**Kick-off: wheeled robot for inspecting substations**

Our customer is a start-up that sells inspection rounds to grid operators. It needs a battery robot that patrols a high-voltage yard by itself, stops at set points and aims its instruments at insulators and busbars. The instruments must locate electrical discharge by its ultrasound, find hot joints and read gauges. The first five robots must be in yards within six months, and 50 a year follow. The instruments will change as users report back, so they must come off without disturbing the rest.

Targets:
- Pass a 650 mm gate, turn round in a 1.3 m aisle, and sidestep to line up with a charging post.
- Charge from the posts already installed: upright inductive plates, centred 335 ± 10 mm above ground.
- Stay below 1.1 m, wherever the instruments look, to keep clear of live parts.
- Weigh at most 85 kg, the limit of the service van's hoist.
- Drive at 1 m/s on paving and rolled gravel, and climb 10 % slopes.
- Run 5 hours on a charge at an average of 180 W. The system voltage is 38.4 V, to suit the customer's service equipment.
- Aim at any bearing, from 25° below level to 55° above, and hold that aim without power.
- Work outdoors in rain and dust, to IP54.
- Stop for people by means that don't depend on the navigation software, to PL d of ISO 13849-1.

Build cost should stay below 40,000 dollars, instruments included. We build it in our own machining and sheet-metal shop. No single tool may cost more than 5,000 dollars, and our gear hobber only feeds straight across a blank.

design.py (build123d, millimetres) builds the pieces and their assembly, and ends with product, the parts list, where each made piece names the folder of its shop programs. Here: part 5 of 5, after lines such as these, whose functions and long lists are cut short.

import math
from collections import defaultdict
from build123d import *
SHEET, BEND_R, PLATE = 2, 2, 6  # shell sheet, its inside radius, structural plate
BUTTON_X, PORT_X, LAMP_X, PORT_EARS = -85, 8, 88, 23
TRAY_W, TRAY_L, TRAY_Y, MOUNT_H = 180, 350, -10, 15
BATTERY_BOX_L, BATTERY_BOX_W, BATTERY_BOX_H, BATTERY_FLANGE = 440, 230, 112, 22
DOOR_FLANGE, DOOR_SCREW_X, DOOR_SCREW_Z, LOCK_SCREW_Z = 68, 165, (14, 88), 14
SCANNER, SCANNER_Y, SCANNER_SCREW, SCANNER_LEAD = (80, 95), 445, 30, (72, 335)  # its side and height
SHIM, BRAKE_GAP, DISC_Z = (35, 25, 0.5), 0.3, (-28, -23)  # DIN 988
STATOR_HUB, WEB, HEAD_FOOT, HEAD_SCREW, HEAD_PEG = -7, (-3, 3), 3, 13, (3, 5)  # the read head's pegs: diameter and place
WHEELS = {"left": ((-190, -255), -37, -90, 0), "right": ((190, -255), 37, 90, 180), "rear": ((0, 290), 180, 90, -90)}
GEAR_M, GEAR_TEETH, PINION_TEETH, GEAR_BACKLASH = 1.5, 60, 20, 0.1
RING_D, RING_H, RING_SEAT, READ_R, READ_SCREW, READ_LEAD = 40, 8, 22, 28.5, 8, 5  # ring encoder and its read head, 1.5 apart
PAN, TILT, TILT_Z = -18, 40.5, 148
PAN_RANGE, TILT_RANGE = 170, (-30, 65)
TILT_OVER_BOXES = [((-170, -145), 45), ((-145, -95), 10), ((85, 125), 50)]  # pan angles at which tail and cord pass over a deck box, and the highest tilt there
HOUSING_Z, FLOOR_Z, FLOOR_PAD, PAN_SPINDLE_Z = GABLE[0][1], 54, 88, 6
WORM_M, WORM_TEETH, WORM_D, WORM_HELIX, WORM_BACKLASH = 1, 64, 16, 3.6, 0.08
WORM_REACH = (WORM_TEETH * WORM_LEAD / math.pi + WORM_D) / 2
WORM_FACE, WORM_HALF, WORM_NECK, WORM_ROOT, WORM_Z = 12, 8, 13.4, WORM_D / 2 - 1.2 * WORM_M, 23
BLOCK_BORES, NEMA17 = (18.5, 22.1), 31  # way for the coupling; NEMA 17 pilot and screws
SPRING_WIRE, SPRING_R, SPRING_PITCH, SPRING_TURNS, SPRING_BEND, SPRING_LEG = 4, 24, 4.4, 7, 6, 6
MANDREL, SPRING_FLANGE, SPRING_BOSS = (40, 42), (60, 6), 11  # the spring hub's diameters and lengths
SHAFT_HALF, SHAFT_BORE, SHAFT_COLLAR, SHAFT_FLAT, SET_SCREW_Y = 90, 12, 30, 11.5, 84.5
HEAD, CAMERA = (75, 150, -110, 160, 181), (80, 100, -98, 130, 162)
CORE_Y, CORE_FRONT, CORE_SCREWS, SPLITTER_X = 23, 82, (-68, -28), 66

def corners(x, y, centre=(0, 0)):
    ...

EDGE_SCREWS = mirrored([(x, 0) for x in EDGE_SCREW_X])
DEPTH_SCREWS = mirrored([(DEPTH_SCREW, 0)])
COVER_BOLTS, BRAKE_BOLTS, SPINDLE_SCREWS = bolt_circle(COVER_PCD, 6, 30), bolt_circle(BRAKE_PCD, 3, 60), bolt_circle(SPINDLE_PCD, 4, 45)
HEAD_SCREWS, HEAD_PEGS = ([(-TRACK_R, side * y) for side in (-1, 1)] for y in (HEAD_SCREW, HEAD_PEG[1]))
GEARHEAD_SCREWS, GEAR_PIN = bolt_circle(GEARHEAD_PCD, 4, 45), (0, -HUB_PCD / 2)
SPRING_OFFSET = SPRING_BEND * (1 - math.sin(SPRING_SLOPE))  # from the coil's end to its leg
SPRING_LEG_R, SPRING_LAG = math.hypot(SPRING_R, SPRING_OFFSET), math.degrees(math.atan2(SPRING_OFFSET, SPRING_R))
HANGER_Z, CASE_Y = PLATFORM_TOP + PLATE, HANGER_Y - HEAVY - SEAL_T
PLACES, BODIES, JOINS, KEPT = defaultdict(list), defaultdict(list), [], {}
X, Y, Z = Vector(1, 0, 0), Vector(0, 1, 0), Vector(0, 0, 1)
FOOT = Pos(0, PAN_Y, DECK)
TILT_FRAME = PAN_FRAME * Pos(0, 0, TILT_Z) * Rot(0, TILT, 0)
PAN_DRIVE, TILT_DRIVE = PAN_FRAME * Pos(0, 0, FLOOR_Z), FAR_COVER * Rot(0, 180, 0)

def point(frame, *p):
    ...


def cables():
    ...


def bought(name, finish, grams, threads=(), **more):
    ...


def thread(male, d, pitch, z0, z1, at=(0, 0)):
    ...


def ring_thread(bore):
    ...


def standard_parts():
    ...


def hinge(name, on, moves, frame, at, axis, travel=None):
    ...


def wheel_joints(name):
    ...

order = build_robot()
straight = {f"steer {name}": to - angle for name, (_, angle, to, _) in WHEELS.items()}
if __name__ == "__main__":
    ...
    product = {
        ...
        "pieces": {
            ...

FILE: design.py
            "Tyre": bought("solid polyurethane tyre 200 x 62", "#2a2b2e rubber", 750, material="TPU"),
            "Wheel stator": bought("frameless outer-rotor motor 138 x 24, 36 V 250 W, 8 N m", "copper", 1150, [thread(False, 3, 0.5, *WEB[::-1], at) for at in HEAD_SCREWS]),
            "Wheel rotor": bought("frameless outer-rotor motor 138 x 24, 36 V 250 W, 8 N m", "steel", 620),
            "Brake magnet": bought("thin spring-applied brake 100 mm, 24 V 11 W, 8 N m", "blackened steel", 480),
            "Brake disc": bought("thin spring-applied brake 100 mm, 24 V 11 W, 8 N m", "steel", 120, [thread(False, 4, 0.7, *DISC_Z, at) for at in BRAKE_BOLTS]),
            "Wheel encoder ring": bought("absolute magnetic encoder ring 68 x 52, 4096 counts", "dark grey plastic", 15),
            "Wheel read head": bought("absolute encoder read head on a pegged foot, 5 V, two-wire serial, for a gap of 0.3 to 2", "black plastic", 6),
            "Spindle encoder ring": bought("absolute encoder ring 40 x 22", "aluminium", 20, [ring_thread(RING_SEAT)]),
            "Tilt encoder ring": bought("absolute encoder ring 40 x 30", "aluminium", 14, [ring_thread(SHAFT_COLLAR)]),
            "Read head": bought("absolute encoder read head, 14 bit, 5 V, for a gap of 0.5 to 2.5", "black plastic", 6, [thread(False, 3, 0.5, 0, 6, (s * READ_SCREW, 0)) for s in (-1, 1)]),
            "Steering gearmotor": bought("brushless servo motor 36 V 100 W with 60 mm planetary gearbox 20:1", "dark grey paint", 1250, [thread(False, 5, 0.8, 0, 10, at) for at in GEARHEAD_SCREWS]),
            "Gearmotor output": bought("brushless servo motor 36 V 100 W with 60 mm planetary gearbox 20:1", "steel", 50),
            "Stepper": bought("stepper motor NEMA 17 x 40 with a short shaft, 24 V 1 A, 0.48 N m", "dark grey paint", 275, [thread(False, 3, 0.5, 0, -4.5, at) for at in corners(NEMA17 / 2, NEMA17 / 2)]),
            "Stepper shaft": bought("stepper motor NEMA 17 x 40 with a short shaft, 24 V 1 A, 0.48 N m", "steel", 3),
            "Battery": bought("LiFePO4 battery pack 38.4 V 27 Ah, 60 A and 100 A peak, with protection board, thermistor and a charge gauge on isolated RS-485, IP67", "blue plastic", 9000, [{"male": False, "d": 5, "pitch": 0.8, "from": [s * BATTERY_BOX_L / 2, 0, LOCK_SCREW_Z - SHEET], "to": [s * (BATTERY_BOX_L / 2 - 10), 0, LOCK_SCREW_Z - SHEET]} for s in (-1, 1)]),
            "Battery plug": bought("keyed elbow plug, 2 poles 100 A and 3 signal poles, IP67", "black plastic", 70),
            "Servo driver": bought("two-channel servo driver 24 to 48 V, 15 A a channel, 30 A peak, CAN, safe torque off and safely limited speed on two channels each, brake output with its own 24 V feed, hold reduction and release input", "black paint", 420),
            "Contactor": bought("DC contactor 48 V 100 A with mirror contact, coil 24 V", "black plastic", 190),
            "Precharge unit": bought("precharge unit 48 V, 22 ohm 25 W, with relay and voltage check", "aluminium", 50),
            "Fuse holder": bought("fuse block with 60 A, 10 A and 10 A fuses and a return stud, 58 V", "black plastic", 70),
            "Bus block": bought("two-pole distribution block 100 A with three 25 A fuses, 58 V", "grey plastic", 80),
            "Converter": bought("DC-DC converter 36 V to 24 V 10 A, 15 A for 5 s, with remote enable", "aluminium", 280),
            "Safety relay": bought("configurable two-channel safety relay 24 V, PL e, inputs for stop button, OSSD and 8k2 edge, pulse-tested outputs, pairs of force-guided contacts 6 A", "yellow plastic", 300),
            "Charge controller": bought("inductive charging rectifier 43.8 V 7 A, reporting current and coupling on isolated RS-485", "aluminium", 380),
            "Computer": bought("fanless industrial computer 24 V 25 W with a PoE switch", "dark grey paint", 850),
            "Array processor": bought("FPGA and ARM processor module, PoE 8 W", "dark grey paint", 260),
            "Satellite receiver": bought("RTK satellite receiver with patch antenna, 5 V 1.5 W", "aluminium", 130),
            "Power splitter": bought("PoE splitter 12 V 12 W with a two-port switch", "dark grey paint", 40),
            "Radio": bought("802.11n bridge module with antenna, PoE 3 W", "aluminium", 50),
            "Inertial unit": bought("inertial measuring unit IP67, 5 V 0.3 W", "black paint", 90),
            "Fan": bought("fan 60 x 25, 24 V 2 W", "black plastic", 55),
            "Air filter": bought("louvred vent with a filter mat, IP54", "black plastic", 25),
            "Rubber mount": bought("vibration mount 15 x 15, M4 male-female", "black rubber", 7, [thread(True, 4, 0.7, 0, -6), thread(False, 4, 0.7, MOUNT_H, MOUNT_H - 7)]),
            "Ultrasonic sensor": bought("ultrasonic range sensor M18 x 1, 24 V 0.5 W", "black plastic", 30, [thread(True, 18, 1, 0, -34)]),
            "Drop sensor": bought("time-of-flight laser range sensor M18 x 1, IP67, 24 V 1 W", "black plastic", 30, [thread(True, 18, 1, 0, -34)]),
            "Laser scanner": bought("outdoor safety laser scanner, type 3, PL d, 270 degrees, two OSSD outputs, switched field sets, scans on Ethernet, IP67, 24 V 6 W", "black plastic", 500,
                                    [thread(False, 4, 0.7, 0, -7, at) for at in corners(SCANNER_SCREW, SCANNER_SCREW)]),
            "Safety edge": bought("pressure-sensitive safety edge 380 x 26 x 45 on its rail, with an 8k2 end resistor, IP67", "black rubber", 300, [thread(False, 5, 0.8, 0, 9, at) for at in EDGE_SCREWS]),
            "Depth camera": bought("stereo depth camera, 90 x 65 degrees, 0.2 to 4 m, IP67, PoE 4 W", "black paint", 150, [thread(False, 4, 0.7, 0, 7, at) for at in DEPTH_SCREWS]),
            # A grommet's membrane closes round its cable; it is drawn open
            "Plate grommet": bought("membrane grommet for a 24 hole in 6 mm", "black rubber", 4, material="rubber EPDM"),
            "Lead grommet": bought("membrane grommet for a 16 hole in 6 mm", "black rubber", 2, material="rubber EPDM"),
            "Skin grommet": bought("membrane grommet for a 16 hole in 2 mm", "black rubber", 2, material="rubber EPDM"),
            "Power button": bought("latching 22 mm power switch IP65, 48 V 3 A", "#0f5048 plastic", 50, [thread(True, 22, 1, 0, -14)]),
            "Stop button": bought("emergency stop button 22 mm, two break contacts, IP65, 24 V 3 A", "red plastic", 55, [thread(True, 22, 1, 0, -14)]),
            "Release switch": bought("key switch 22 mm, IP65, 24 V 3 A", "black plastic", 60, [thread(True, 22, 1, 0, -14)]),
            "Status lamp": bought("panel LED 8 mm, IP67, 24 V 20 mA", "black plastic", 4, [thread(True, 8, 0.75, 0, -10)]),
            "Service port": bought("sealed panel USB socket", "#1c2740 plastic", 15, [thread(False, 3, 0.5, 0, -7, (s * PORT_EARS, 0)) for s in (-1, 1)]),
            "Release socket": bought("sealed panel socket, 2 poles, 24 V 5 A", "black plastic", 15, [thread(False, 3, 0.5, 0, -7, (s * PORT_EARS, 0)) for s in (-1, 1)]),
            "Charging coil": bought("potted inductive charging coil on ferrite, 150 mm, 300 W", "copper", 650),
            "Socket": bought("keyed circular panel socket M16, 12 poles, IP67", "black plastic", 12, [thread(True, 16, 1.5, 0, -8)]),
            "Long socket": bought("keyed circular bulkhead socket M16, 5 poles, IP67", "dark grey plastic", 25, [thread(True, 16, 1.5, 0, -8)]),
            "Head plug": bought("keyed elbow plug, long, 12 poles, IP67", "black plastic", 35),
            "Floor socket": bought("keyed right-angle panel socket M16 with a swivelling body, 12 poles, IP67", "black plastic", 30, [thread(True, 16, 1.5, 0, -8)]),
            "Floor plug": bought("keyed straight plug, 12 poles, IP67", "black plastic", 18),
            "Blue plug": bought("keyed plug with dust cap, 5 poles, IP67", "#2a6fc0 plastic", 25),
            "Cable tie": bought("cable tie on a self-adhesive mount", "black plastic", 2),
            "Sound pickup": bought("microphone with windscreen, M12 stem, 12 V", "black plastic", 25, [thread(True, 12, 1.5, 0, -8)]),
            "Port membrane": bought("self-adhesive acoustic vent membrane 60 x 126, IP67", "black plastic", 0.3),
            "Head window": bought("glass window 22 x 2", "clear", 2, material="glass"),
            "Camera window": bought("glass window 34 x 2", "clear", 5, material="glass"),
            "Thermal window": bought("germanium window 34 x 2", "dark grey plastic", 10, material="glass"),
            "Array camera": bought("board camera with M12 lens, 5 V 1 W", "black plastic", 15),
            "Zoom camera": bought("network zoom camera block, 12 V 4 W", "dark grey paint", 230, [thread(False, 3, 0.5, 0, 6, (x, 0)) for x in CORE_SCREWS]),
            "Thermal camera": bought("thermal camera core 640 x 512, 12 V 2 W", "dark grey paint", 160, [thread(False, 3, 0.5, 0, 6, (x, 0)) for x in CORE_SCREWS]),
            **standard_parts(),
        },
        "bodies": {"chassis": BODIES.pop("chassis"), **BODIES},
        # Screws and the axle nuts are set with medium threadlocker, which also seals the base's holes; gears, worms, balance spring and tapered bearings run in grease
        "joins": JOINS,
        "joints": [
            *[joint for name in WHEELS for joint in wheel_joints(name)],
            hinge("pan", "chassis", "pan", FOOT, (0, 0, HOUSING_Z), Z, [-PAN_RANGE - PAN, PAN_RANGE - PAN]),
            # The head's plug would meet the deck at 69 degrees; over the deck boxes the controller keeps to TILT_OVER_BOXES, and turns the robot on the spot to look higher
            hinge("tilt", "pan", "tilt", TILT_FRAME, (0, 0, 0), Y, [limit - TILT for limit in TILT_RANGE]),
            *[hinge(f"{name} worm", "pan", f"{name} worm", frame, (0, -WORM_REACH, WORM_Z), X) for name, frame in (("pan", PAN_DRIVE), ("tilt", TILT_DRIVE))],
        ],
        "couples": [
            *[{"follows": f"pinion {name}", "drive": f"steer {name}", "ratio": -GEAR_TEETH / PINION_TEETH, "between": KEPT[name]["gears"]} for name in WHEELS],
            *[{"follows": f"{name} worm", "drive": name, "ratio": WORM_TEETH, "between": KEPT[name]["gears"]} for name in ("pan", "tilt")],
        ],
        "springs": [{"copy": "Balance spring-1", "from": ["pan", point(PLACES["Balance spring"][0], SPRING_R, SPRING_OFFSET, -SPRING_LEG)],
                     "to": ["tilt", point(PLACES["Spring hub"][0], 0, SPRING_LEG_R, MANDREL[1] + SPRING_LEG)]}],
        "drives": [
            # 630 degrees a second on a 200 wheel is 1.1 m/s
            *[{"joint": f"wheel {name}", "by": KEPT[name]["wheel motor"], "rated": 8, "peak": 20, "speed": 630, "brake": True} for name in WHEELS],
            # 0.32 N m x 20 x 3 x 0.9
            *[{"joint": f"steer {name}", "by": KEPT[name]["steering motor"], "rated": 17, "peak": 40, "speed": 300} for name in WHEELS],
            # 0.48 N m x 64 x 0.33 from rest (friction 0.12); running, 0.32 N m at 320 rpm and 0.24 at 430 rpm, x 64 x 0.42; pan has its rated torque to 40 degrees a second
            *[{"joint": name, "by": KEPT[name]["motor"], "rated": rated, "peak": 10, "speed": speed} for name, rated, speed in (("pan", 6, 60), ("tilt", 8, 30))],
        ],
        # The two instruments are the positioner's whole payload, so nothing is carried beyond them
        "tools": [{"on": "Head front-1", "at": point(TILT_FRAME, HEAD[2], HEAD[0] / 2 - CASE_Y, HEAD[4]), "payload_kg": 0}],
        "cables": cables(),
        "order": order,
        "show": [
            {"move": {**straight, "pan": 90 - PAN, "tilt": -TILT}, "seconds": 1.5},
            {"move": {"wheel left": 400, "wheel right": -400, "wheel rear": -400}, "seconds": 1.5},
            {"move": {"pan": -50, "tilt": 22}, "seconds": 2},
            {"move": {**dict.fromkeys(straight, 0), "pan": 0, "tilt": 0}, "seconds": 1.5},
        ],
        "spec": {"grams": 69000, "volts": 38.4, "watts": 180, "run_hours": 5, "ip": 54, "size": [566, 970, 914], "tilt_over_boxes": TILT_OVER_BOXES},
    }
